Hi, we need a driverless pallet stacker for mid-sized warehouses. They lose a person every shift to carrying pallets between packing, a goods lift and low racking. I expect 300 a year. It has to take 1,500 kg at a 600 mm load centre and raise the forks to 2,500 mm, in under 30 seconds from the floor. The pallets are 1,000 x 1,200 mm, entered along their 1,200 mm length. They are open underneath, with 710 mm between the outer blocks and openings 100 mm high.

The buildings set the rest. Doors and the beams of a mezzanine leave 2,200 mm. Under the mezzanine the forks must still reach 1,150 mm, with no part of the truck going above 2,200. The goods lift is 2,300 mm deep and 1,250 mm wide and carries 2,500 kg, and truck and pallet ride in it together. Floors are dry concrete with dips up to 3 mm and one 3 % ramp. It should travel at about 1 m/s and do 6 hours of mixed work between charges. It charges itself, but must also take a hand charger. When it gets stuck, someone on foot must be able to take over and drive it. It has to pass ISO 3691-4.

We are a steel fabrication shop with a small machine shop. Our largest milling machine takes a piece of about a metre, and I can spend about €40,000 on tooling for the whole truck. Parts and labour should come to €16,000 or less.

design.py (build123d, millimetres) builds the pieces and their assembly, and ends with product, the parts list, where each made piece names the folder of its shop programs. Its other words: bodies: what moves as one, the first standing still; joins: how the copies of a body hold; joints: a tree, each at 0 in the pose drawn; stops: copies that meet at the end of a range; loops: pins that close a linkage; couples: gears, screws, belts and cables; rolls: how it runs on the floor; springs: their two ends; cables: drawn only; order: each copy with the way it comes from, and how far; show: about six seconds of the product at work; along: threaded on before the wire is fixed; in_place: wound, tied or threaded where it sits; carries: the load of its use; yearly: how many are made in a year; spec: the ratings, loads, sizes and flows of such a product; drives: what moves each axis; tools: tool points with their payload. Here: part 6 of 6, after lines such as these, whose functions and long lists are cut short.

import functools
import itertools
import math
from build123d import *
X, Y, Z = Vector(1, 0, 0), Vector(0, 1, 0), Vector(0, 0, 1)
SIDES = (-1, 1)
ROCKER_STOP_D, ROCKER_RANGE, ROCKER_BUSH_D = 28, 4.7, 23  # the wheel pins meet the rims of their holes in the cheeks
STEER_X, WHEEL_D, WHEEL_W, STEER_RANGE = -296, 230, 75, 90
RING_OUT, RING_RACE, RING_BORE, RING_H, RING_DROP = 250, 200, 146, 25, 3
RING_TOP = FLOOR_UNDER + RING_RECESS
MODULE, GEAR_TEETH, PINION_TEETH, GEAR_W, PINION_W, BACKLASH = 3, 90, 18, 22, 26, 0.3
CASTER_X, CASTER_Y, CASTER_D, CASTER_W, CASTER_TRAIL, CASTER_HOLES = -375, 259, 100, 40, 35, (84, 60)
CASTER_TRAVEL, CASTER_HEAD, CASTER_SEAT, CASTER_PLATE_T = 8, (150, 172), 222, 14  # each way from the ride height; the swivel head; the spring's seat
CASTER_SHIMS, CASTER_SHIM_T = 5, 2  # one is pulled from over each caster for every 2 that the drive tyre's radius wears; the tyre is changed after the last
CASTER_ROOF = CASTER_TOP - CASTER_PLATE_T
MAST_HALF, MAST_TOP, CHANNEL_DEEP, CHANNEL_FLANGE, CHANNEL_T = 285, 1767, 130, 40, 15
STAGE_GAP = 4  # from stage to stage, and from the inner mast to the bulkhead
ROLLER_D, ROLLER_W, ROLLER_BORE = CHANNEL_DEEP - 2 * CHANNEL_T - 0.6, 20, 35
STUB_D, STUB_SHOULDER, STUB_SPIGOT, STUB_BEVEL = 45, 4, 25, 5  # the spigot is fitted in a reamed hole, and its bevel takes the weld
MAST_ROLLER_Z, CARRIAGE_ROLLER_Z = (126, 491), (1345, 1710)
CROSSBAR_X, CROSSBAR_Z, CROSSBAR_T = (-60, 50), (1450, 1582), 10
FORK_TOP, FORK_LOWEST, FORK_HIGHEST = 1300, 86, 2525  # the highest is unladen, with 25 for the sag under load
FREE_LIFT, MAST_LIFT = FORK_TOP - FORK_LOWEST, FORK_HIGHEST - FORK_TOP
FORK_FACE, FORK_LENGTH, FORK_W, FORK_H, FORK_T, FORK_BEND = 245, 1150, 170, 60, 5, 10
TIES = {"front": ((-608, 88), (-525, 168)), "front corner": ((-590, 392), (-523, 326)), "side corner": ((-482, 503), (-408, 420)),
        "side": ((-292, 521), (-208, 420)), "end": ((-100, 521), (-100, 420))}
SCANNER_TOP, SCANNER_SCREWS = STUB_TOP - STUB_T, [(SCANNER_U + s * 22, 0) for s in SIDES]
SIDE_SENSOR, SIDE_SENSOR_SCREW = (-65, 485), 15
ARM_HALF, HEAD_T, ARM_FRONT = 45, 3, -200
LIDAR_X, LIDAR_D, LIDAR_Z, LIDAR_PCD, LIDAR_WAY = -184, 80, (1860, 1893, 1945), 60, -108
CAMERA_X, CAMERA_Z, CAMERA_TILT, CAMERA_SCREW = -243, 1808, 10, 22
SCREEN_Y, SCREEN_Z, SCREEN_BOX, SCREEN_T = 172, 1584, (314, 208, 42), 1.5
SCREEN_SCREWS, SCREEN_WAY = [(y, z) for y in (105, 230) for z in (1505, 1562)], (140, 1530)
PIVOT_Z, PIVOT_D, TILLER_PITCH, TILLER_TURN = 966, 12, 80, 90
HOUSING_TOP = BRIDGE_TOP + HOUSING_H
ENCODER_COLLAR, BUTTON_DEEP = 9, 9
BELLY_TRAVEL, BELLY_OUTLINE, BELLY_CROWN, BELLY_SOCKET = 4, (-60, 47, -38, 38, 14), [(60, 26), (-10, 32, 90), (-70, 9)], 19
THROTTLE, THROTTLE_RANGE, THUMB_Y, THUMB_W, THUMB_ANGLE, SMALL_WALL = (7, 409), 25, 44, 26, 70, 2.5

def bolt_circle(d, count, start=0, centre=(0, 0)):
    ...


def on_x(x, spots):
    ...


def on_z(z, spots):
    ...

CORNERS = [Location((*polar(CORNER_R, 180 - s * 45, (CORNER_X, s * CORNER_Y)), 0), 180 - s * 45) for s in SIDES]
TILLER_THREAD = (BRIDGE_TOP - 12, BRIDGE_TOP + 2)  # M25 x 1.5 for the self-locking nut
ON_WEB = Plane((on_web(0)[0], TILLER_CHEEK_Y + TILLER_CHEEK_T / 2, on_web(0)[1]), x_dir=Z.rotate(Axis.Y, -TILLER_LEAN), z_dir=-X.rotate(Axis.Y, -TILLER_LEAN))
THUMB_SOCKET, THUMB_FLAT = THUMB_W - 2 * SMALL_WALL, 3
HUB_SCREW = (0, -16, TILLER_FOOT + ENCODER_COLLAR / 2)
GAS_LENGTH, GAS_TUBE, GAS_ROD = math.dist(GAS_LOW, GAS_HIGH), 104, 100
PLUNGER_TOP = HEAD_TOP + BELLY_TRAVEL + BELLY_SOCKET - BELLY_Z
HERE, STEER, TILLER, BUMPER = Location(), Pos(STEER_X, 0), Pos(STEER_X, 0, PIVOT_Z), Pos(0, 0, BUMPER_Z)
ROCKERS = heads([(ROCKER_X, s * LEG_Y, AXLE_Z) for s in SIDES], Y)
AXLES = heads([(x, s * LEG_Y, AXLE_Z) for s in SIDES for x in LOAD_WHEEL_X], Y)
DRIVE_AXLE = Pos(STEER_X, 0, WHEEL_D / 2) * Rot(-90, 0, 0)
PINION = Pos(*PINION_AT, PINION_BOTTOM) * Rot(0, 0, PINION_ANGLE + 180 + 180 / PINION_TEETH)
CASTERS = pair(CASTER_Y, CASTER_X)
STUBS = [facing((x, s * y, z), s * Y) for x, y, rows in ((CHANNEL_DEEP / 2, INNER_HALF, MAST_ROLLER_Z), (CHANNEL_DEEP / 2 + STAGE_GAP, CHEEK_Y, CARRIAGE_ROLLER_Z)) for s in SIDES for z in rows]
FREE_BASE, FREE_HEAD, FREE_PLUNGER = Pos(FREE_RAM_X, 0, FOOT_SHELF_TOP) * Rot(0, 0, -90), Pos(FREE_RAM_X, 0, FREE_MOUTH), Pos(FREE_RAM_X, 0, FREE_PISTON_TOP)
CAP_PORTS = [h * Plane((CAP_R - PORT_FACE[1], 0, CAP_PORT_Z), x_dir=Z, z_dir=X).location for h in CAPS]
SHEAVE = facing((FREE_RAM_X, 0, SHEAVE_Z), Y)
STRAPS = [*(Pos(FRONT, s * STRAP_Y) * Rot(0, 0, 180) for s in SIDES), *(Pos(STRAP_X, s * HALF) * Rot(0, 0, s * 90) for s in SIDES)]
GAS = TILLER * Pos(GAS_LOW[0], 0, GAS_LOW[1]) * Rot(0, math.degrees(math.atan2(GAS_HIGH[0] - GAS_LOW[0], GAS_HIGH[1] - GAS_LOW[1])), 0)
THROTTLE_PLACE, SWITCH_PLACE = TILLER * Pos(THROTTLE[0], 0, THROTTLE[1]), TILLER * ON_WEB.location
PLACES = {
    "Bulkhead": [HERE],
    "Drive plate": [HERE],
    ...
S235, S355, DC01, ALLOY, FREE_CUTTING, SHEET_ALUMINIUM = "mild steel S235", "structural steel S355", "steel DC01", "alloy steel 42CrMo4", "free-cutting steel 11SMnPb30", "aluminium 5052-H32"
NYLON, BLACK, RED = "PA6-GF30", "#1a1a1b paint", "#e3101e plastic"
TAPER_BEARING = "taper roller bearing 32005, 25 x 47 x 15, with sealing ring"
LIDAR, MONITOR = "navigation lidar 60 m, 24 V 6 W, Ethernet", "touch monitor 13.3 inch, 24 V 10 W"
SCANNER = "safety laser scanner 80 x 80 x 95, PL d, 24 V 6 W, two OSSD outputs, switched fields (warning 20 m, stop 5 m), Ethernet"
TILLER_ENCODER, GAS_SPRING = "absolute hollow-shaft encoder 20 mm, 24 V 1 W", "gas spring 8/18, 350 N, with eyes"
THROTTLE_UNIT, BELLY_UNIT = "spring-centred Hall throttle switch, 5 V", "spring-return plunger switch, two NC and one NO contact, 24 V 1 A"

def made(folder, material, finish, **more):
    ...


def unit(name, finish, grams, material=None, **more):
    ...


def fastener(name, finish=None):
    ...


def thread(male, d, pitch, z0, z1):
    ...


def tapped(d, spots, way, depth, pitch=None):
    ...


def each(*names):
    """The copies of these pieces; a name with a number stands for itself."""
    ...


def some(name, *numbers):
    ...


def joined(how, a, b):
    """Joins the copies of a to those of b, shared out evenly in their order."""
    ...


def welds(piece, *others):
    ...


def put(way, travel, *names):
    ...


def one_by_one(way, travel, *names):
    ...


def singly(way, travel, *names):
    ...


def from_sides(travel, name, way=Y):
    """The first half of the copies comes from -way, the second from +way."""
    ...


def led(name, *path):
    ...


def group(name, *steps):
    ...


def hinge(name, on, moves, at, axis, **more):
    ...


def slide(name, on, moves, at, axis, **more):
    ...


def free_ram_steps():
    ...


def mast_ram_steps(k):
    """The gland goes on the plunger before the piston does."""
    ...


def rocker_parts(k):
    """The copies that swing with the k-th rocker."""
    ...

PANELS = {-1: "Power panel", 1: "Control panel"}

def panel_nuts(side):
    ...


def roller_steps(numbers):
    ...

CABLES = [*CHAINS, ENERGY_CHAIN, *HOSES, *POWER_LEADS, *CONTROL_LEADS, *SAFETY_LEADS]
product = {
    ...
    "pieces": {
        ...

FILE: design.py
        "Main fuse": unit("fuse holder: main 355 A, dock 125 A, hand charger 63 A, control 15 A, precharge 5 A", "#c9c2b0 plastic", 340),
        "Fuse block": unit("covered 400 A fuse block with negative bus: pump 160 A, traction 125 A, steering 40 A", "black plastic", 620),
        "Charge relay": unit("charging relay 24 V 100 A, closed by the charger's voltage, opened by its release input or when the current ends", "black plastic", 280),
        "Precharge unit": unit("precharge relay 24 V 10 A with resistor 10 Ohm 50 W", "aluminium", 120),
        "Computer": unit("fanless industrial PC 24 V 25 W with CAN and attitude sensor", "dark grey paint", 1500),
        "Safety controller": unit("programmable safety controller 24 V 6 W: contact, OSSD, 8.2 kOhm and analogue inputs, speed monitor, eight outputs, CAN, two Ethernet ports", "#e2b400 plastic", 480),
        "Converter": unit("isolated DC converter 24 V 240 W", "aluminium", 420),
        "Network switch": unit("Ethernet switch with Wi-Fi and sensor supply, 24 V 6 W", "dark grey paint", 300),
        "Wiring duct": unit("wiring duct 60 x 45 with retaining straps", "grey plastic", 420, "PVC"),
        "Device nut": fastener("CLINCH M5"),
        "Device screw, thread lock": fastener("ISO4762 M5x10"),
        "Motor clamp": unit("cushioned cable clamp 28", "black plastic", 18, "PA6"),
        "Motor clamp screw, thread lock": fastener("ISO4762 M6x10"),
        "IO board": made("io_board", "FR4", "green plastic"),
        "Standoff": fastener("STANDOFF M3x12"),
        "Board screw": fastener("ISO4762 M3x8"),
        "Horn": unit("electric horn 24 V 1.5 A", "brass", 220, "steel"),
        "Horn screw, thread lock": fastener("ISO4762 M6x16"),
        "Charging block": made("charging_block", "acetal (POM)", "black plastic"),
        "Charging strip": made("charging_strip", "brass C260", "brass"),
        "Strip screw, thread lock": fastener("ISO10642 M6x35"),
        "Strip sleeve": unit("brass spacer 6.4 x 10 x 15", "brass", 6, "brass"),
        "Strip washer": unit("ISO 7093 brass washer 6.4 x 18 x 1.6", "brass", 3, "brass"),
        "Strip nut": fastener("ISO4032 M6"),
        "Charging block screw, thread lock": fastener("ISO4762 M5x16", "blackened steel"),
        "Charging socket": unit("panel charging socket 24 V 50 A with pilot contact and oval cap", "black plastic", 90, "PA6"),
        "Socket screw, thread lock": fastener("ISO4762 M6x16"),
        "Side sensor": unit("ultrasonic obstacle sensor 24 V 0.5 W", "black plastic", 70, "PBT", threads=tapped(4, [(s * SIDE_SENSOR_SCREW, 0, 0) for s in SIDES], -Y, 9)),
        "Side sensor screw": fastener("ISO4762 M4x12"),
        "Inner rail": made("inner_rail", S235, BLACK),
        "Outer rail": made("outer_rail", S235, BLACK),
        "Front tie": made("front_tie", S235, BLACK),
        "Front corner tie": made("front_corner_tie", S235, BLACK),
        "Side corner tie": made("side_corner_tie", S235, BLACK),
        "Side tie": made("side_tie", S235, BLACK),
        "End tie": made("end_tie", S235, BLACK),
        "Bumper conduit": made("bumper_conduit", S235, BLACK),
        "Bumper strap": made("bumper_strap", S235, BLACK),
        "Bumper washer": fastener("ISO7089 M6"),
        "Bumper screw, thread lock": fastener("ISO7380 M6x16"),
        "Inner rail plug": unit("ribbed tube plug 25", "black plastic", 3, "LDPE"),
        "Outer rail plug": unit("ribbed tube plug 40", "black plastic", 7, "LDPE"),
        "Safety edge": unit("self-adhesive safety edge switch, 8.2 kOhm", "#303032 rubber", 950, "rubber EPDM"),
        "Scanner visor": made("scanner_visor", S355, BLACK),
        "Visor screw, thread lock": fastener("ISO7380 M5x12", "blackened steel"),
        "Corner scanner": unit(SCANNER, "black plastic", 520, "aluminium", threads=tapped(5, on_z(SCANNER_TOP, SCANNER_SCREWS), -Z, 12)),
        "Scanner window": unit(SCANNER, "#0c0c10 plastic", 80, "PC"),
        "Scanner screw": fastener("ISO7380 M5x25", "blackened steel"),
        "Sensor post": made("sensor_post", S235, BLACK),
        "Sensor arm": made("sensor_arm", S235, BLACK),
        "Lidar pedestal": made("lidar_pedestal", S235, BLACK),
        "Lidar plate": made("lidar_plate", S235, BLACK),
        "Post screw, thread lock": fastener("ISO4762 M8x12", "blackened steel"),
        "Lidar": unit(LIDAR, "black paint", 330, "aluminium", threads=tapped(4, on_z(LIDAR_Z[0], bolt_circle(LIDAR_PCD, 3)), Z, 8)),
        "Lidar window": unit(LIDAR, RED, 120, "PC"),
        "Lidar screw": fastener("ISO10642 M4x10"),
        "Pedestal nut": fastener("CLINCH M5"),
        "Lidar plate screw, thread lock": fastener("ISO7380 M5x10", "blackened steel"),
        "Depth camera": unit("depth camera IP65, 24 V 4 W, Ethernet", "black paint", 320, "aluminium", threads=[t for s in SIDES for t in tapped(5, [(k * CAMERA_SCREW, s * ARM_HALF, 0) for k in SIDES], -s * Y, 9)]),
        "Camera screw, thread lock": fastener("ISO7380 M5x10"),
        "Screen box": made("screen_box", DC01, BLACK),
        "Screen": unit(MONITOR, "black plastic", 1500, "aluminium", threads=tapped(5, on_x(CROSSBAR_X[0] - SCREEN_T, SCREEN_SCREWS), -X, 11)),
        "Screen glass": unit(MONITOR, "#0d2236 plastic", 260, "glass"),
        "Screen screw": fastener("ISO4762 M5x20", "blackened steel"),
        "Hood": made("hood", "ABS", "#ff5a0a plastic"),
        "Hood foot": made("hood_foot", "ABS", "black plastic"),
        "Hood tongue": made("hood_tongue", "ABS", "black plastic"),
        "Deck": made("deck", "ABS", "#19191a plastic"),
        "Deck spacer": made("deck_spacer", "aluminium 6061-T6", "aluminium"),
        "Deck washer": unit("flanged sleeve washer for M6", "blackened steel", 1, "steel"),
        "Deck screw": fastener("ISO7380 M6x70", "blackened steel"),
        "Small grommet": unit("split EPDM cable grommet 12 x 16", "black rubber", 1.5, "rubber"),
        "Grommet": unit("EPDM cable grommet 20 x 24", "black rubber", 2, "rubber"),
        "Loom grommet": unit("split EPDM cable grommet 28 x 32 x 4", "black rubber", 2, "rubber"),
        "Bulkhead grommet": unit("EPDM cable grommet 28 x 32 x 8", "black rubber", 3, "rubber"),
        "Floor grommet": unit("EPDM cable grommet 28 x 32 x 12", "black rubber", 4, "rubber"),
        "Lead grommet": unit("split EPDM cable sleeve grommet 6 x 10 x 20", "black rubber", 1.5, "rubber"),
        "Loom clip": unit("self-adhesive flat cable clip 21 x 6", "black plastic", 3, "PA6"),
        "Stop button": unit("emergency stop button 22 mm, two NC contacts, 24 V 6 A", RED, 90, "PA6", threads=[thread(True, 22, 1, 0, -12)]),
        "Small stop button": unit("mushroom stop button 22 mm, two NC contacts, 24 V 6 A", RED, 60, "PA6", threads=[thread(True, 22, 1, 0, -12)]),
        "Key switch": unit("key switch 22 mm, off / automatic / manual, two channels, 24 V 16 A", "chrome", 70, "zinc", threads=[thread(True, 22, 1, 0, -12)]),
        "Start button": unit("lit push button 22 mm, 24 V 2 A", "#9fc4dc plastic", 40, "PA6", threads=[thread(True, 22, 1, 0, -12)]),
        "Switch nut": unit("panel nut M22 x 1", "black plastic", 3, "PA6", threads=[thread(False, 22, 1, 0, 4)]),
        "Tiller housing": made("tiller_housing", "aluminium 6061-T6", "black anodised aluminium"),
        "Tiller bearing inner": unit(TAPER_BEARING, "steel", 37, "bearing steel"),
        "Tiller bearing outer": unit(TAPER_BEARING, "steel", 78, "bearing steel"),
        "Tiller shaft": made("tiller_shaft", S355, BLACK, threads=[thread(True, 25, 1.5, *TILLER_THREAD)]),
        "Tiller lock nut": unit("self-locking shaft nut M25 x 1.5", "steel", 30, "steel", threads=[thread(False, 25, 1.5, 0, -7)]),
        "Tiller encoder": unit(TILLER_ENCODER, "black paint", 110, "aluminium"),
        "Tiller encoder hub": unit(TILLER_ENCODER, "steel", 60, "steel", threads=tapped(4, [HUB_SCREW], Y, 6)),
        "Hub set screw, thread lock": fastener("ISO4026 M4x6"),
        "Housing screw, thread lock": fastener("ISO4762 M5x20"),
        "Tiller cheek": made("tiller_cheek", S355, BLACK),
        "Pivot bush": unit("flanged sintered bronze bush 12 x 14", "bronze", 8, "bronze"),
        "Tiller web": made("tiller_web", S235, BLACK),
        "Tiller side": made("tiller_side", S235, BLACK),
        "Tiller switch": unit("inductive safety switch, range 3, two OSSD outputs, 24 V 0.1 A", "black plastic", 15, "PBT"),
        "Tiller switch screw": fastener("ISO4762 M3x12", "blackened steel"),
        "Pivot pin": unit("headed clevis pin 12 x 64 with groove for DIN 6799", "blackened steel", 60, "steel"),
        "Pivot clip": fastener("DIN6799 9"),
        "Gas spring tube": unit(GAS_SPRING, "black paint", 110, "steel"),
        "Gas spring rod": unit(GAS_SPRING, "chrome", 55, "steel"),
        "Lower gas pin": fastener("ISO2338 8x50"),
        "Upper gas pin": fastener("ISO2338 8x60", "blackened steel"),
        "Front head shell": made("front_head_shell", NYLON, "#1c1c1d plastic"),
        "Back head shell": made("back_head_shell", NYLON, "#1c1c1d plastic"),
        "Head screw": fastener("ISO4762 M5x10", "blackened steel"),
        "Shell screw": fastener("TAPPING 4.2x13", "blackened steel"),
        "Throttle screw": fastener("TAPPING 2.9x38"),
        "Belly screw": fastener("TAPPING 2.9x38"),
        "Head button": unit("push button 12 mm, 24 V 1 A", "dark grey plastic", 6, "PA6", threads=[thread(True, 12, 0.75, 0, -BUTTON_DEEP)]),
        "Head button nut": unit("panel nut M12 x 0.75", "steel", 1, "steel", threads=[thread(False, 12, 0.75, 0, 2)]),
        "Throttle sensor": unit(THROTTLE_UNIT, "black plastic", 45, "PBT"),
        "Throttle shaft": unit(THROTTLE_UNIT, "steel", 50, "steel", threads=[t for s in SIDES for t in tapped(3, [(0, s * (THUMB_Y + THUMB_SOCKET), 0)], -s * Y, 9)]),
        "Thumb lever": made("thumb_lever", NYLON, "#f2c500 plastic"),
        "Belly switch": unit(BELLY_UNIT, "black plastic", 25, "PBT"),
        "Belly plunger": unit(BELLY_UNIT, "aluminium", 8, "aluminium", threads=tapped(3, [(0, 0, PLUNGER_TOP)], -Z, 9)),
        "Belly pad": made("belly_pad", NYLON, RED),
        "Lever screw": fastener("ISO7380 M3x10", "blackened steel"),
        "Pad screw": fastener("ISO7380 M3x10", "blackened steel"),
        "Ram jaw": made("ram_jaw", S355, BLACK),
        "Ram jaw screw, thread lock": fastener("ISO4762 M6x16", "blackened steel"),
    },
    "bodies": {
        "chassis": ["Bulkhead-1"],
        "drive unit": each("Slewing inner ring", "Steering gear", "Traction gearbox", "Traction motor", "Traction brake", "Drive screw, thread lock"),
        "drive wheel": each("Wheel hub", "Drive wheel", "Drive tyre", "Wheel bolt, thread lock"),
        "pinion": each("Steering shaft", "Pinion key", "Pinion", "Pinion washer", "Pinion screw, thread lock"),
        **{f"caster slider {k}": [f"Caster slider-{k}"] for k in (1, 2)},
        **{f"caster {k}": [f"Caster fork-{k}"] for k in (1, 2)},
        **{f"caster wheel {k}": [f"Caster wheel-{k}"] for k in (1, 2)},
        **{f"rocker {k}": rocker_parts(k) for k in (1, 2)},
        **{f"load wheel {k}": [f"Load wheel-{k}", *some("Wheel bearing outer", 2 * k - 1, 2 * k)] for k in range(1, 5)},
        "inner mast": [*each("Right inner channel", "Left inner channel", "Top plate", "Low bar", "Foot shelf", "Shelf gusset", "Middle bar", "Anchor shelf", "Guide rod", "Guide rod screw, thread lock",
                             "Mast barrel", "Barrel neck", "Barrel cap", "Mast gland", "Mast rod seal", "Mast wiper", "Mast O ring", "Ram collar", "Ram collar screw, thread lock", "Port elbow", "Bleed plug", "Hose tie",
                             "Banjo ring", "Banjo bolt", "Lift pipe", "Pipe nut", "Pipe elbow",
                             "Free ram base", "Free barrel", "Vent filter", "Free gland", "Free wiper", "Ram jaw", "Ram jaw screw, thread lock", "Ram set screw, thread lock-1", "Burst valve-1", "Lead grommet-1", "Loop end-1"),
                       *(c for n in ("Roller stub", "Roller inner ring", "Pad shim", "Thrust pad") for c in each(n)[:4]),
                       *some("Loop end screw, thread lock", 1, 2), *some("Plunger screw, thread lock", 2, 3), *some("Chain anchor", 1, 2), *some("Anchor nut", 1, 2)],
        "free ram": each("Free plunger", "Free piston", "Free piston seal", "Free piston O ring", "Piston screw, thread lock", "Plunger screw, thread lock-1", "Yoke plate", "Yoke cheek", "Sheave pin",
                         "Sheave set screw, thread lock", "Chain keeper", "Keeper screw, thread lock"),
        "sheave": each("Sheave", "Sheave bush"),
        "carriage": [*each("Carriage plate", "Top bar", "Bottom bar", "Carriage cheek", "Chain lug", "Shaft lug", "Fork blade", "Fork spar", "Tip splice", "Fork hanger", "Heel plate", "Heel block",
                           "Heel screw, thread lock", "Heel washer", "Cross shaft", "Shaft collar", "Collar screw, thread lock", "Shaft set screw, thread lock", "Pallet camera",
                           "Pallet camera screw, thread lock", "Fork tip sensor", "Tip sensor screw, thread lock", "Wire screw, thread lock", "Lead grommet-2",
                           "Carriage conduit", "Fork conduit", "Load switch", "Load switch screw, thread lock"),
                     *(c for n in ("Roller stub", "Roller inner ring", "Pad shim", "Thrust pad") for c in each(n)[4:]), *some("Chain anchor", 3, 4), *each("Anchor nut")[2:]],
        **{f"roller {k}": [f"Mast roller-{k}"] for k in range(1, 9)},
        "tiller post": each("Tiller shaft", "Tiller bearing inner", "Tiller lock nut", "Tiller encoder hub", "Hub set screw, thread lock", "Tiller cheek", "Pivot bush", "Lower gas pin"),
        "tiller": each("Tiller web", "Tiller side", "Pivot pin", "Pivot clip", "Upper gas pin", "Front head shell", "Back head shell", "Head screw", "Shell screw", "Throttle screw", "Belly screw", "Head button", "Head button nut",
                       "Throttle sensor", "Belly switch", "Tiller switch", "Tiller switch screw"),
        "gas tube": ["Gas spring tube-1"],
        "gas rod": ["Gas spring rod-1"],
        "thumb levers": each("Throttle shaft", "Thumb lever", "Lever screw"),
        "belly pad": each("Belly plunger", "Belly pad", "Pad screw"),
    },
    "joins": [  # all welds are MIG; each roller stub has a 3 fillet round its shoulder and a 5 bevel weld behind; the weld toes across the legs at the mast's foot are ground
        *welds("Bulkhead", "Drive plate", "Right side plate", "Left side plate", "Leg", "Base beam", "Outer channel"),
        *(join for side in ("Right side plate", "Left side plate") for join in welds(side, "Drive plate", "Skirt", "Bridge")),
        *welds("Drive plate", "Skirt", "Steering stop", "Hood catch"), *welds("Base beam", "Loop trough"), *welds("Skirt", "Scanner stub"), *welds("Bridge", "Deck post", each("Panel boss")[:4]),
        *welds("Right side plate", each("Panel boss")[4:]), *welds("Outer channel", "Mast block"),
        *welds("Leg", "Base beam", "Wheel cheek", "Outer channel"), *welds("Leg nose", "Wheel cheek"), *welds("Mast crossbar", "Outer channel"),
        *(join for side in ("Right inner channel", "Left inner channel") for join in welds(side, "Top plate", "Low bar", "Middle bar")),
        *welds("Foot shelf", "Low bar", "Shelf gusset"), *welds("Low bar", "Shelf gusset"), *welds("Middle bar", "Anchor shelf"),
        *welds(each("Right inner channel", "Left inner channel", "Carriage cheek"), "Roller stub"),
        *welds("Carriage plate", "Top bar", "Bottom bar", "Carriage cheek", "Chain lug", "Shaft lug"), *welds("Carriage cheek", "Top bar", "Bottom bar"), *welds("Bottom bar", "Carriage conduit"),
        *welds("Fork blade", "Fork conduit", "Fork spar", "Tip splice", "Fork hanger", "Heel plate"), *welds("Fork hanger", "Heel plate"), *welds("Heel block", "Fork hanger"),
        *welds("Free barrel", "Free ram base"), *welds("Mast barrel", "Barrel cap", "Barrel neck"), *welds("Mast plunger", "Mast ram base"), *welds("Yoke plate", "Yoke cheek"),
        *(join for tie in TIES for join in welds(tie.capitalize() + " tie", "Inner rail", "Outer rail")), *welds("Inner rail", "Bumper strap"), *welds("Bumper conduit", "Inner rail", "Outer rail"),
        *welds("Sensor arm", "Sensor post", "Lidar pedestal"), *welds("Tiller shaft", "Tiller cheek"), *welds("Tiller web", "Tiller side"),
        *(join for a, b in (("Wheel bearing outer", "Load wheel"), ("Roller inner ring", "Roller stub"), ("Thrust pad", "Roller stub"), ("Sheave bush", "Sheave"), ("Standoff", "Control panel"),
                            ("Rocker bush", "Wheel cheek"), ("Inner rail plug", "Inner rail"), ("Outer rail plug", "Outer rail"), ("Tiller bearing outer", "Tiller housing"),
                            ("Ledge nut", "Ledge"), ("Pedestal nut", "Lidar pedestal"), *((panel_nuts(s), name) for s, name in PANELS.items()), ("Pivot bush", "Tiller cheek"),
                            ("Lower gas pin", "Tiller cheek"), ("Upper gas pin", "Tiller side"), ("Oil tank", "Pump motor"))
          for join in joined("press", a, b)),
        *joined("glue", "Hood", "Hood foot"), *joined("glue", "Hood", "Hood tongue"), *joined("glue", "Safety edge", "Outer rail"), *joined("glue", "Loom clip", "Outer channel-2"),  # ABS cement; adhesive tape
        *joined("glue", "Pinch edge", "Bulkhead"), *joined("glue", "Lead clip", "Loop trough"),  # adhesive tape
        *joined("tie", "Hose tie", "Mast barrel-1"), *joined("crimp", "Pipe nut", "Lift pipe"), *joined("snap", "Pivot clip", "Pivot pin"),
    ],
    "joints": [
        hinge("steering", "chassis", "drive unit", STEER * Pos(0, 0, RING_TOP - RING_H / 2), Z, range=[-STEER_RANGE, STEER_RANGE]),
        hinge("traction", "drive unit", "drive wheel", DRIVE_AXLE, Y),
        hinge("steering pinion", "chassis", "pinion", PINION, Z),
        slide("mast lift", "chassis", "inner mast", Pos(CHANNEL_DEEP / 2, 0, MAST_ROLLER_Z[1]), Z, range=[0, MAST_LIFT]),
        slide("free lift", "inner mast", "free ram", FREE_HEAD, Z, range=[-FREE_LIFT / 2, 0]),
        slide("carriage", "inner mast", "carriage", Pos(CHANNEL_DEEP / 2 + STAGE_GAP, 0, CARRIAGE_ROLLER_Z[0]), Z, range=[-FREE_LIFT, 0]),
        hinge("sheave", "free ram", "sheave", SHEAVE, Y),
        *(hinge(f"roller {k + 1}", "inner mast" if k < 4 else "carriage", f"roller {k + 1}", stub * Pos(0, 0, STUB_SHOULDER + ROLLER_W / 2), Y) for k, stub in enumerate(STUBS)),
        *(hinge(f"rocker {k + 1}", "chassis", f"rocker {k + 1}", pivot, Y, range=[-ROCKER_RANGE, ROCKER_RANGE], holds_by="load") for k, pivot in enumerate(ROCKERS)),
        *(hinge(f"load wheel {k + 1}", f"rocker {k // 2 + 1}", f"load wheel {k + 1}", axle, Y) for k, axle in enumerate(AXLES)),
        # The casters' springs take 1.4 kN of the 5.3 kN at this end, and leave the rest on the drive wheel. With 2 of wear (one shim) and a dip of 3 in the floor it keeps 3.3 kN,
        # and the casters stay 2.6 off their stops
        *(slide(f"caster spring {k + 1}", "chassis", f"caster slider {k + 1}", caster * Pos(0, 0, 190), Z, range=[-CASTER_TRAVEL, CASTER_TRAVEL], holds_by="load") for k, caster in enumerate(CASTERS)),
        *(hinge(f"caster {k + 1}", f"caster slider {k + 1}", f"caster {k + 1}", caster * Pos(0, 0, 175), Z) for k, caster in enumerate(CASTERS)),
        *(hinge(f"caster wheel {k + 1}", f"caster {k + 1}", f"caster wheel {k + 1}", axle, Y) for k, axle in enumerate(PLACES["Caster wheel"])),
        hinge("tiller turn", "chassis", "tiller post", STEER * Pos(0, 0, HOUSING_TOP), Z, range=[-TILLER_TURN, TILLER_TURN]),
        hinge("tiller pitch", "tiller post", "tiller", TILLER, -Y, range=[0, TILLER_PITCH], holds_by="hand"),  # the hand holds it down and the gas spring raises it
        hinge("gas spring eye", "tiller", "gas tube", GAS * Pos(0, 0, GAS_LENGTH), Y),
        slide("gas spring", "gas tube", "gas rod", GAS * Pos(0, 0, GAS_ROD), GAS.z_axis.direction, range=[0, 45]),
        hinge("throttle", "tiller", "thumb levers", THROTTLE_PLACE, Y, range=[-THROTTLE_RANGE, THROTTLE_RANGE], holds_by=["Throttle sensor-1", "Throttle shaft-1"]),
        slide("belly pad", "tiller", "belly pad", PLACES["Belly switch"][0], -Z, range=[0, BELLY_TRAVEL], holds_by=["Belly switch-1", "Belly plunger-1"]),
    ],
    "loops": [{"between": ["gas rod", "tiller post"], "at": list(GAS.position), "axis": [0, 1, 0]}],
    "couples": [
        {"follows": "steering pinion", "drive": "steering", "ratio": -GEAR_TEETH / PINION_TEETH, "between": ["Pinion-1", "Steering gear-1"]},
        {"follows": "carriage", "drive": "free lift", "ratio": 2, "cable": True},
    ],
    "stops": [
        {"joint": "mast lift", "at": 0, "between": ["Top plate-1", "Outer channel-1"]},
        {"joint": "mast lift", "at": MAST_LIFT, "between": ["Mast piston-1", "Mast gland-1"]},
        {"joint": "free lift", "at": 0, "between": ["Free piston-1", "Free gland-1"]},
        {"joint": "free lift", "at": -FREE_LIFT / 2, "between": ["Free piston-1", "Free ram base-1"]},
        *({"joint": f"rocker {k}", "at": s * ROCKER_RANGE, "between": [f"Wheel pin-{2 * k}", f"Wheel cheek-{2 * k}"]} for k in (1, 2) for s in SIDES),
        *({"joint": f"caster spring {k}", "at": s * CASTER_TRAVEL, "between": [f"Caster slider-{k}", f"Caster top-{k}"]} for k in (1, 2) for s in SIDES),
        *({"joint": "tiller turn", "at": s * TILLER_TURN, "between": ["Tiller shaft-1", "Tiller housing-1"]} for s in SIDES),
        *({"joint": "tiller pitch", "at": at, "between": ["Tiller web-1", "Tiller cheek-1"]} for at in (0, TILLER_PITCH)),
        *({"joint": "throttle", "at": s * THROTTLE_RANGE, "between": ["Throttle shaft-1", "Throttle sensor-1"]} for s in SIDES),
        *({"joint": "belly pad", "at": at, "between": ["Belly plunger-1", "Belly switch-1"]} for at in (0, BELLY_TRAVEL)),
    ],
    "springs": [{"copy": f"Caster spring-{k}", "from": ["chassis", [CASTER_X, s * CASTER_Y, CASTER_ROOF]], "to": [f"caster slider {k}", [CASTER_X, s * CASTER_Y, CASTER_SEAT]]}
                for k, s in enumerate(SIDES, 1)],
    "rolls": {"along": [1, 0, 0], "driven_by": "traction",
              "wheels": [["traction", "Drive tyre-1"], *([f"load wheel {k}", f"Load wheel-{k}"] for k in range(1, 5)), *([f"caster wheel {k}", f"Caster wheel-{k}"] for k in (1, 2))]},
    "drives": [  # the rams at 150 bar, and at the relief valve's 160 bar
        {"joint": "traction", "by": ["Traction gearbox-1", "Wheel hub-1"], "rated": 160, "peak": 400, "speed": 500, "brake": True},
        {"joint": "steering", "by": ["Steering gearmotor-1", "Steering shaft-1"], "rated": 220, "peak": 450, "speed": 60},
        {"joint": "mast lift", "by": ["Mast plunger-1", "Mast barrel-1"], "rated": 21200, "peak": 22600, "speed": 100, "brake": True},
        {"joint": "free lift", "by": ["Free barrel-1", "Free piston-1"], "rated": 46700, "peak": 49800, "speed": 45, "brake": True},
    ],
    "tools": [{"on": "Fork blade-1", "at": [FORK_FACE + 600, 0, FORK_TOP], "payload_kg": 1500}],  # the load centre lies between the forks, and both carry it
    "carries": [{"on": each("Fork blade"), "newtons": 14715}],
    "cables": CABLES,
    "order": [  # each weldment is coated before anything is fitted to it; chains, hoses and leads go in before the covers and have no steps
        {"put": ["Bulkhead-1"]}, put(-X, 20, "Drive plate"), put(-Y, 20, "Right side plate"), put(Y, 20, "Left side plate"), put(-X, 140, "Skirt"), put(-Z, 290, "Steering stop"), put(Z, 20, "Hood catch"), put(Z, 90, "Bridge"),
        put(Z, 20, "Deck post"), put(X, 20, each("Panel boss")[:4]), put(Y, 20, each("Panel boss")[4:]),
        *(put(c.x_axis.direction, 20, f"Scanner stub-{k + 1}") for k, c in enumerate(CORNERS)),
        # The drive plate's seats are machined here, with every seam on it welded and the legs and mast still off
        put(X, 20, "Leg"), put(Z, 60, "Base beam"), put(X, 20, "Loop trough"), put(Z, 70, "Wheel cheek"), put(X, 20, "Leg nose"), put(X, 150, "Outer channel"), put(-X, 70, "Mast crossbar"), *from_sides(20, "Mast block"),
        put(X, 15, "Bulkhead grommet"), put(Z, 20, "Floor grommet"), put(-Y, 15, some("Rocker bush", 1, 3)), put(Y, 15, some("Rocker bush", 2, 4)), put(Z, 70, "Rocker link"),
        *one_by_one(-X, 20, "Lead clip", "Loop end-2", some("Loop end screw, thread lock", 3, 4)),
        *(step for k in range(1, 5) for step in (
            group(f"wheel {k}", f"Load wheel-{k}", put(-Y, 20, f"Wheel bearing inner-{2 * k - 1}", f"Wheel bearing outer-{2 * k - 1}"), put(Y, 80, f"Wheel spacer-{k}"),
                  put(Y, 20, f"Wheel bearing inner-{2 * k}", f"Wheel bearing outer-{2 * k}")),
            put(Z, 80, f"@wheel {k}"))),
        put(Z, 60, "Wheel shim", "Rocker washer"), *from_sides(120, "Wheel pin"), put(Z, 30, "Wheel set screw, thread lock"),
        led("Height encoder", -X * 30, -Z * 200), led("Height encoder screw, thread lock", -X * 100, -Z * 200),
        group("drive", "Traction gearbox, Traction motor, Traction brake, Wheel hub", put(Z, 330, "Steering gear"), put(Z, 310, "Slewing inner ring", "Slewing outer ring"), put(Z, 290, "Drive screw, thread lock"),
              put(-Y, 140, "Drive wheel", "Drive tyre"), put(-Y, 70, "Wheel bolt, thread lock")),
        put(-Z, 580, "@drive"), put(Z, 270, "Ring screw, thread lock"),
        *(group(f"caster {k}", f"Caster top-{k}, Caster spring-{k}, Caster slider-{k}, Caster fork-{k}, Caster wheel-{k}",
                *one_by_one(Z, 10, *each("Caster shim")[CASTER_SHIMS * (k - 1):CASTER_SHIMS * k])) for k in (1, 2)),
        *one_by_one(-Z, 300, "@caster 1", "@caster 2"), put(Z, 40, "Caster screw, thread lock"),
        group("pedestal", "Lidar pedestal", put(-Z, 10, "Pedestal nut")),
        group("sensor head", "Sensor post", put(-X, 20, "Sensor arm"), put(Z, 30, "@pedestal"), put(-Z, 10, some("Grommet", 2, 3)), put(X, 10, "Loom grommet-3"),
              put(-X, 60, "Depth camera"), *from_sides(15, "Camera screw, thread lock")),
        group("lidar", "Lidar plate", put(Z, 10, "Grommet-1"), put(Z, 10, "Lidar", "Lidar window"), put(-Z, 15, "Lidar screw")),
        put(Z, 130, "@sensor head"), put(X, 20, "Post screw, thread lock"), put(Z, 20, "@lidar"), put(Z, 15, "Lidar plate screw, thread lock"),
        put(-X, 20, "Screen box"), put(-X, 50, "Screen", "Screen glass"), put(X, 25, "Screen screw"),
        *free_ram_steps(), *mast_ram_steps(1), *mast_ram_steps(2),
        group("yoke", "Yoke plate", put(Z, 20, "Yoke cheek")), group("sheave", "Sheave", put(Y, 70, "Sheave bush")),
        group("free lift", "@free ram", put(Z, 20, "@yoke"), put(Z, 130, "Plunger screw, thread lock-1"), put(Z, 125, "@sheave"), put(Y, 90, "Sheave pin"), put(X, 20, "Sheave set screw, thread lock"),
              *one_by_one(Z, 20, "Chain keeper", "Keeper screw, thread lock")),
        group("carriage", "Carriage plate", put(-X, 20, "Top bar", "Bottom bar"), put(-X, 20, "Carriage cheek", "Chain lug"), put(X, 20, "Shaft lug"), put(-Z, 15, "Carriage conduit"),
              *from_sides(15, each("Roller stub")[4:]), *roller_steps(range(5, 9)), put(Z, 30, "Lead grommet-2"),
              put(Z, 15, some("Anchor nut", 3, 4)), put(Z, 70, some("Chain anchor", 3, 4)), put(-Z, 40, some("Anchor nut", 5, 6)), put(-Z, 30, some("Anchor nut", 7, 8))),
        group("lift pipe", "Lift pipe", put(-Z, 20, "Pipe nut-1"), put(Z, 20, "Pipe nut-2"), put(Z, 20, "Port elbow")),

        group("inner mast", "Low bar", put(-Y, 20, "Right inner channel"), put(Y, 20, "Left inner channel"), put(-X, 20, "Middle bar"), put(Z, 20, "Top plate"), put(X, 80, "Foot shelf"),
              put(X, 100, "Anchor shelf", "Shelf gusset"), *from_sides(15, each("Roller stub")[:4]), *roller_steps(range(1, 5)), put(Z, 30, "Lead grommet-1"),
              *one_by_one(X, 20, "Loop end-1", some("Loop end screw, thread lock", 1, 2)),
              led("@free lift", Z * 18, X * 150), *from_sides(30, each("Ram jaw")), put(Z, 25, "Ram jaw screw, thread lock"),
              put(X, 30, "Ram set screw, thread lock-1"), put(-Y, 45, "Burst valve-1"), put(-Y, 20, "Pipe elbow"), put(Z, 1000, "Guide rod"), put(-Z, 45, "Guide rod screw, thread lock"),
              put(X, 150, "@mast ram 1", "@mast ram 2"), put(Z, 45, some("Plunger screw, thread lock", 2, 3)), put(Z, 30, "Ram collar screw, thread lock"),
              *(put(port.z_axis.direction, 20, name) for port, name in zip(CAP_PORTS, ("Banjo ring", "Bleed plug"))),
              led("@lift pipe", Z * 12, X * 150), put(CAP_PORTS[0].z_axis.direction, 45, "Banjo bolt"), {"put": each("Hose tie"), "in_place": "tied"},
              put(Z, 15, some("Anchor nut", 1, 2)), put(Z, 70, some("Chain anchor", 1, 2)), put(-Z, 1750, "@carriage")),
        put(Z, 1750, "@inner mast"), put(X, 30, some("Ram set screw, thread lock", 2, 3)), put(-X, 60, some("Burst valve", 2, 3)), put(-X, 30, some("Hose elbow", 1, 2)),
        *(group(f"fork {k}", f"Fork blade-{k}", put(-Z, 60, f"Fork conduit-{k}"), *(put(-Z, 50, some(name, 2 * k - 1, 2 * k)) for name in ("Fork spar", "Tip splice")),
                *(step for name in ("Fork hanger", "Heel plate") for step in from_sides(20, some(name, 2 * k - 1, 2 * k))), put(-X, 30, f"Heel block-{k}"),
                put(-Z, 35, f"Fork tip sensor-{k}"), put(Z, 20, some("Tip sensor screw, thread lock", 2 * k - 1, 2 * k))) for k in (1, 2)),
        put(X, 140, "@fork 1", "@fork 2"), put(-Y, 830, "Cross shaft"), put(Z, 30, "Shaft set screw, thread lock"), *from_sides(10, "Shaft collar"), *from_sides(35, "Collar screw, thread lock"),
        *one_by_one(X, 40, "Heel washer", "Heel screw, thread lock"), *one_by_one(-Z, 30, "Pallet camera", "Pallet camera screw, thread lock"),
        *one_by_one(X, 30, "Load switch", "Load switch screw, thread lock"), *one_by_one(X, 50, "Wire pulley", "Wire pulley screw, thread lock"), put(-Z, 25, "Wire screw, thread lock"),
        *from_sides(20, "Side sensor"), *from_sides(20, "Side sensor screw", -Y),
        group("control panel", "Control panel", put(X, 20, "Standoff", panel_nuts(1)), put(-X, 10, some("Loom grommet", 2, 4))), group("power panel", "Power panel", put(X, 20, panel_nuts(-1))),
        *(led(panel, Z * 2, X * 44, Z * 560) for panel in ("@control panel", "@power panel")), *singly(Z, 25, "Panel screw, thread lock"), *one_by_one(X, 25, "Ear washer", "Ear screw, thread lock"),
        group("power unit", "Pump motor, Oil tank", put(-Y, 30, "Lowering valve"), put(-Y, 20, "Hose elbow-3")), led("@power unit", Z * 600, -X * 40, Z * 60, -X * 480), put(X, 30, "Pack screw, thread lock"),
        group("manifold", "Manifold", put(-Z, 20, "Pressure sensor")), put(-X, 60, "@manifold"), *one_by_one(-X, 65, "Manifold washer", "Manifold screw, thread lock"),
        group("charging", "Charging block", put(-Y, 25, "Strip sleeve"), put(-Y, 10, "Charging strip"), put(-Y, 40, "Strip screw, thread lock"), *one_by_one(Y, 25, "Strip washer", "Strip nut")),
        put(-Y, 30, "@charging"), put(-Y, 30, "Charging block screw, thread lock", "Blanking screw, thread lock"),
        led("Wiring duct", Z * 10, -X * 320), led("Network switch", -X * 20, Z * 10, -X * 300), led("Steering drive", -X * 20, Y * 20, Z * 20, -X * 300),
        led("Precharge unit", -X * 20, Z * 20, -X * 300), *singly(-X, 20, "Traction drive", "Main contactor", "Main fuse", "Fuse block", "Charge relay", "Computer", "Safety controller", "Converter", "IO board"),
        *one_by_one(-X, 20, "Motor clamp", "Motor clamp screw, thread lock"),
        put(-X, 275, "Device screw, thread lock", "Board screw"), *one_by_one(Y, 45, "Charging socket", "Socket screw, thread lock"), led("Battery", Y * 6, Z * 560), put(-Y, 25, "Battery screw"),
        put(Z, 80, "Steering gearmotor", "Steering shaft"), put(Z, 260, "Gearmotor screw, thread lock"), put(PINION.x_axis.direction, 8, "Pinion key"), *one_by_one(-Z, 40, "Pinion", "Pinion washer", "Pinion screw, thread lock"),
        *one_by_one(Z, 30, "Horn", "Horn screw, thread lock"), group("ledge", "Ledge", put(-X, 10, "Ledge nut")), put(Z, 50, "@ledge"), put(X, 20, "Ledge screw, thread lock"),
        put(Z, 10, "Loom grommet-1"), put(-X, 15, "Loom clip"), put(Z, 10, "Pinch edge"),
        put(Y, 12, "Small grommet-1"), *(put(c.x_axis.direction, 40, f"Small grommet-{k}") for k, c in enumerate(CORNERS, 2)),
        put(Z, 80, "Scanner visor"), put(Z, 15, "Visor screw, thread lock"), *(put(-Z, 70, f"Corner scanner-{k}", f"Scanner window-{k}") for k in (1, 2)), put(Z, 30, "Scanner screw"),
        group("tiller post", "Tiller shaft", put(Z, 20, "Tiller cheek"), *from_sides(15, "Pivot bush")),
        group("tiller bearing", "Tiller housing", put(-Z, 20, "Tiller bearing inner-1", "Tiller bearing outer-1"), put(Z, 25, "Tiller bearing inner-2", "Tiller bearing outer-2"),
              put(Z, 100, "@tiller post"), put(-Z, 50, "Tiller lock nut")),
        put(Z, 60, "@tiller bearing"), group("encoder", "Tiller encoder, Tiller encoder hub", put(-Y, 15, "Hub set screw, thread lock")), put(-Z, 45, "@encoder"), put(-Z, 70, "Housing screw, thread lock"),
        group("deck", "Deck", put(Z, 60, "Stop button", "Small stop button", "Key switch", "Start button"), put(-Z, 50, "Switch nut")),
        put(Z, 20, "Deck spacer"), led("@deck", Z * 25, X * 40, Z * 200), put(Z, 10, some("Deck washer", 1, 2)), put(Z, 80, some("Deck screw", 1, 2)),
        put(-X, 40, "Gas spring tube", "Gas spring rod"), put(Y, 60, "Lower gas pin"),
        group("tiller arm", "Tiller web", *from_sides(10, "Tiller side"), *one_by_one(ON_WEB.z_dir, 100, "Tiller switch", "Tiller switch screw")),
        put(X, 110, "@tiller arm"), put(-Y, 70, "Pivot pin"), put(-X, 20, "Pivot clip"), put(Y, 70, "Upper gas pin"),
        group("back of the head", "Back head shell", put(X, 30, "Head button"), put(-X, 90, "Head button nut"), put(-X, 50, "Throttle sensor", "Throttle shaft"), put(-X, 60, "Throttle screw")),
        group("front of the head", "Front head shell", put(X, 30, "Belly switch", "Belly plunger"), put(X, 40, "Belly screw")),
        put(X, 100, "@back of the head"), put(X, 30, "Head screw"), put(-X, 60, "@front of the head"), put(X, 120, "Shell screw"),
        *from_sides(35, "Thumb lever"), *from_sides(20, "Lever screw"), *one_by_one(Z, 30, "Belly pad", "Pad screw"),
        group("hood", "Hood", put(X, 200, "Hood foot"), led("Hood tongue", -Z * 5, X * 60)),
        put(-X, 250, "@hood"), put(Z, 10, some("Deck washer", 3, 4)), put(Z, 80, some("Deck screw", 3, 4)), *one_by_one(-X, 15, "Wheel cover", "Wheel cover screw, thread lock"),
        group("bumper", "Inner rail", put(-X, 120, "Outer rail"), put(Z, 30, *(tie.capitalize() + " tie" for tie in TIES)), put(Z, 40, "Bumper strap"), put(Y, 130, "Bumper conduit"),
              put(X, 20, "Inner rail plug", "Outer rail plug"), put(-X, 560, "Safety edge")),
        put(-X, 450, "@bumper"), *(put(h.x_axis.direction, 25, f"{name}-{k}") for k, h in enumerate(STRAPS, 1) for name in ("Bumper washer", "Bumper screw, thread lock")),
    ],
    "show": [
        {"move": {"free lift": -FREE_LIFT / 2}, "seconds": 1.2},
        {"move": {"traction": 400}, "seconds": 1.2},
        {"move": {"free lift": 0}, "seconds": 1.2},
        {"move": {"mast lift": MAST_LIFT}, "seconds": 1.2},
        {"move": {"mast lift": 0, "traction": 0}, "seconds": 1.2},
        {"move": {"steering": 60, "tiller turn": 60, "tiller pitch": 45}, "seconds": 0.8},
        {"move": {"steering": 0, "tiller turn": 0, "tiller pitch": 0}, "seconds": 0.8},
    ],
    "spec": {"grams": 750000, "volts": 24, "watts": 650, "run_hours": 6,
             "loads": [{"in": "Free barrel-1", "bar": 160}, {"in": "Mast barrel-1", "bar": 160}]},
}
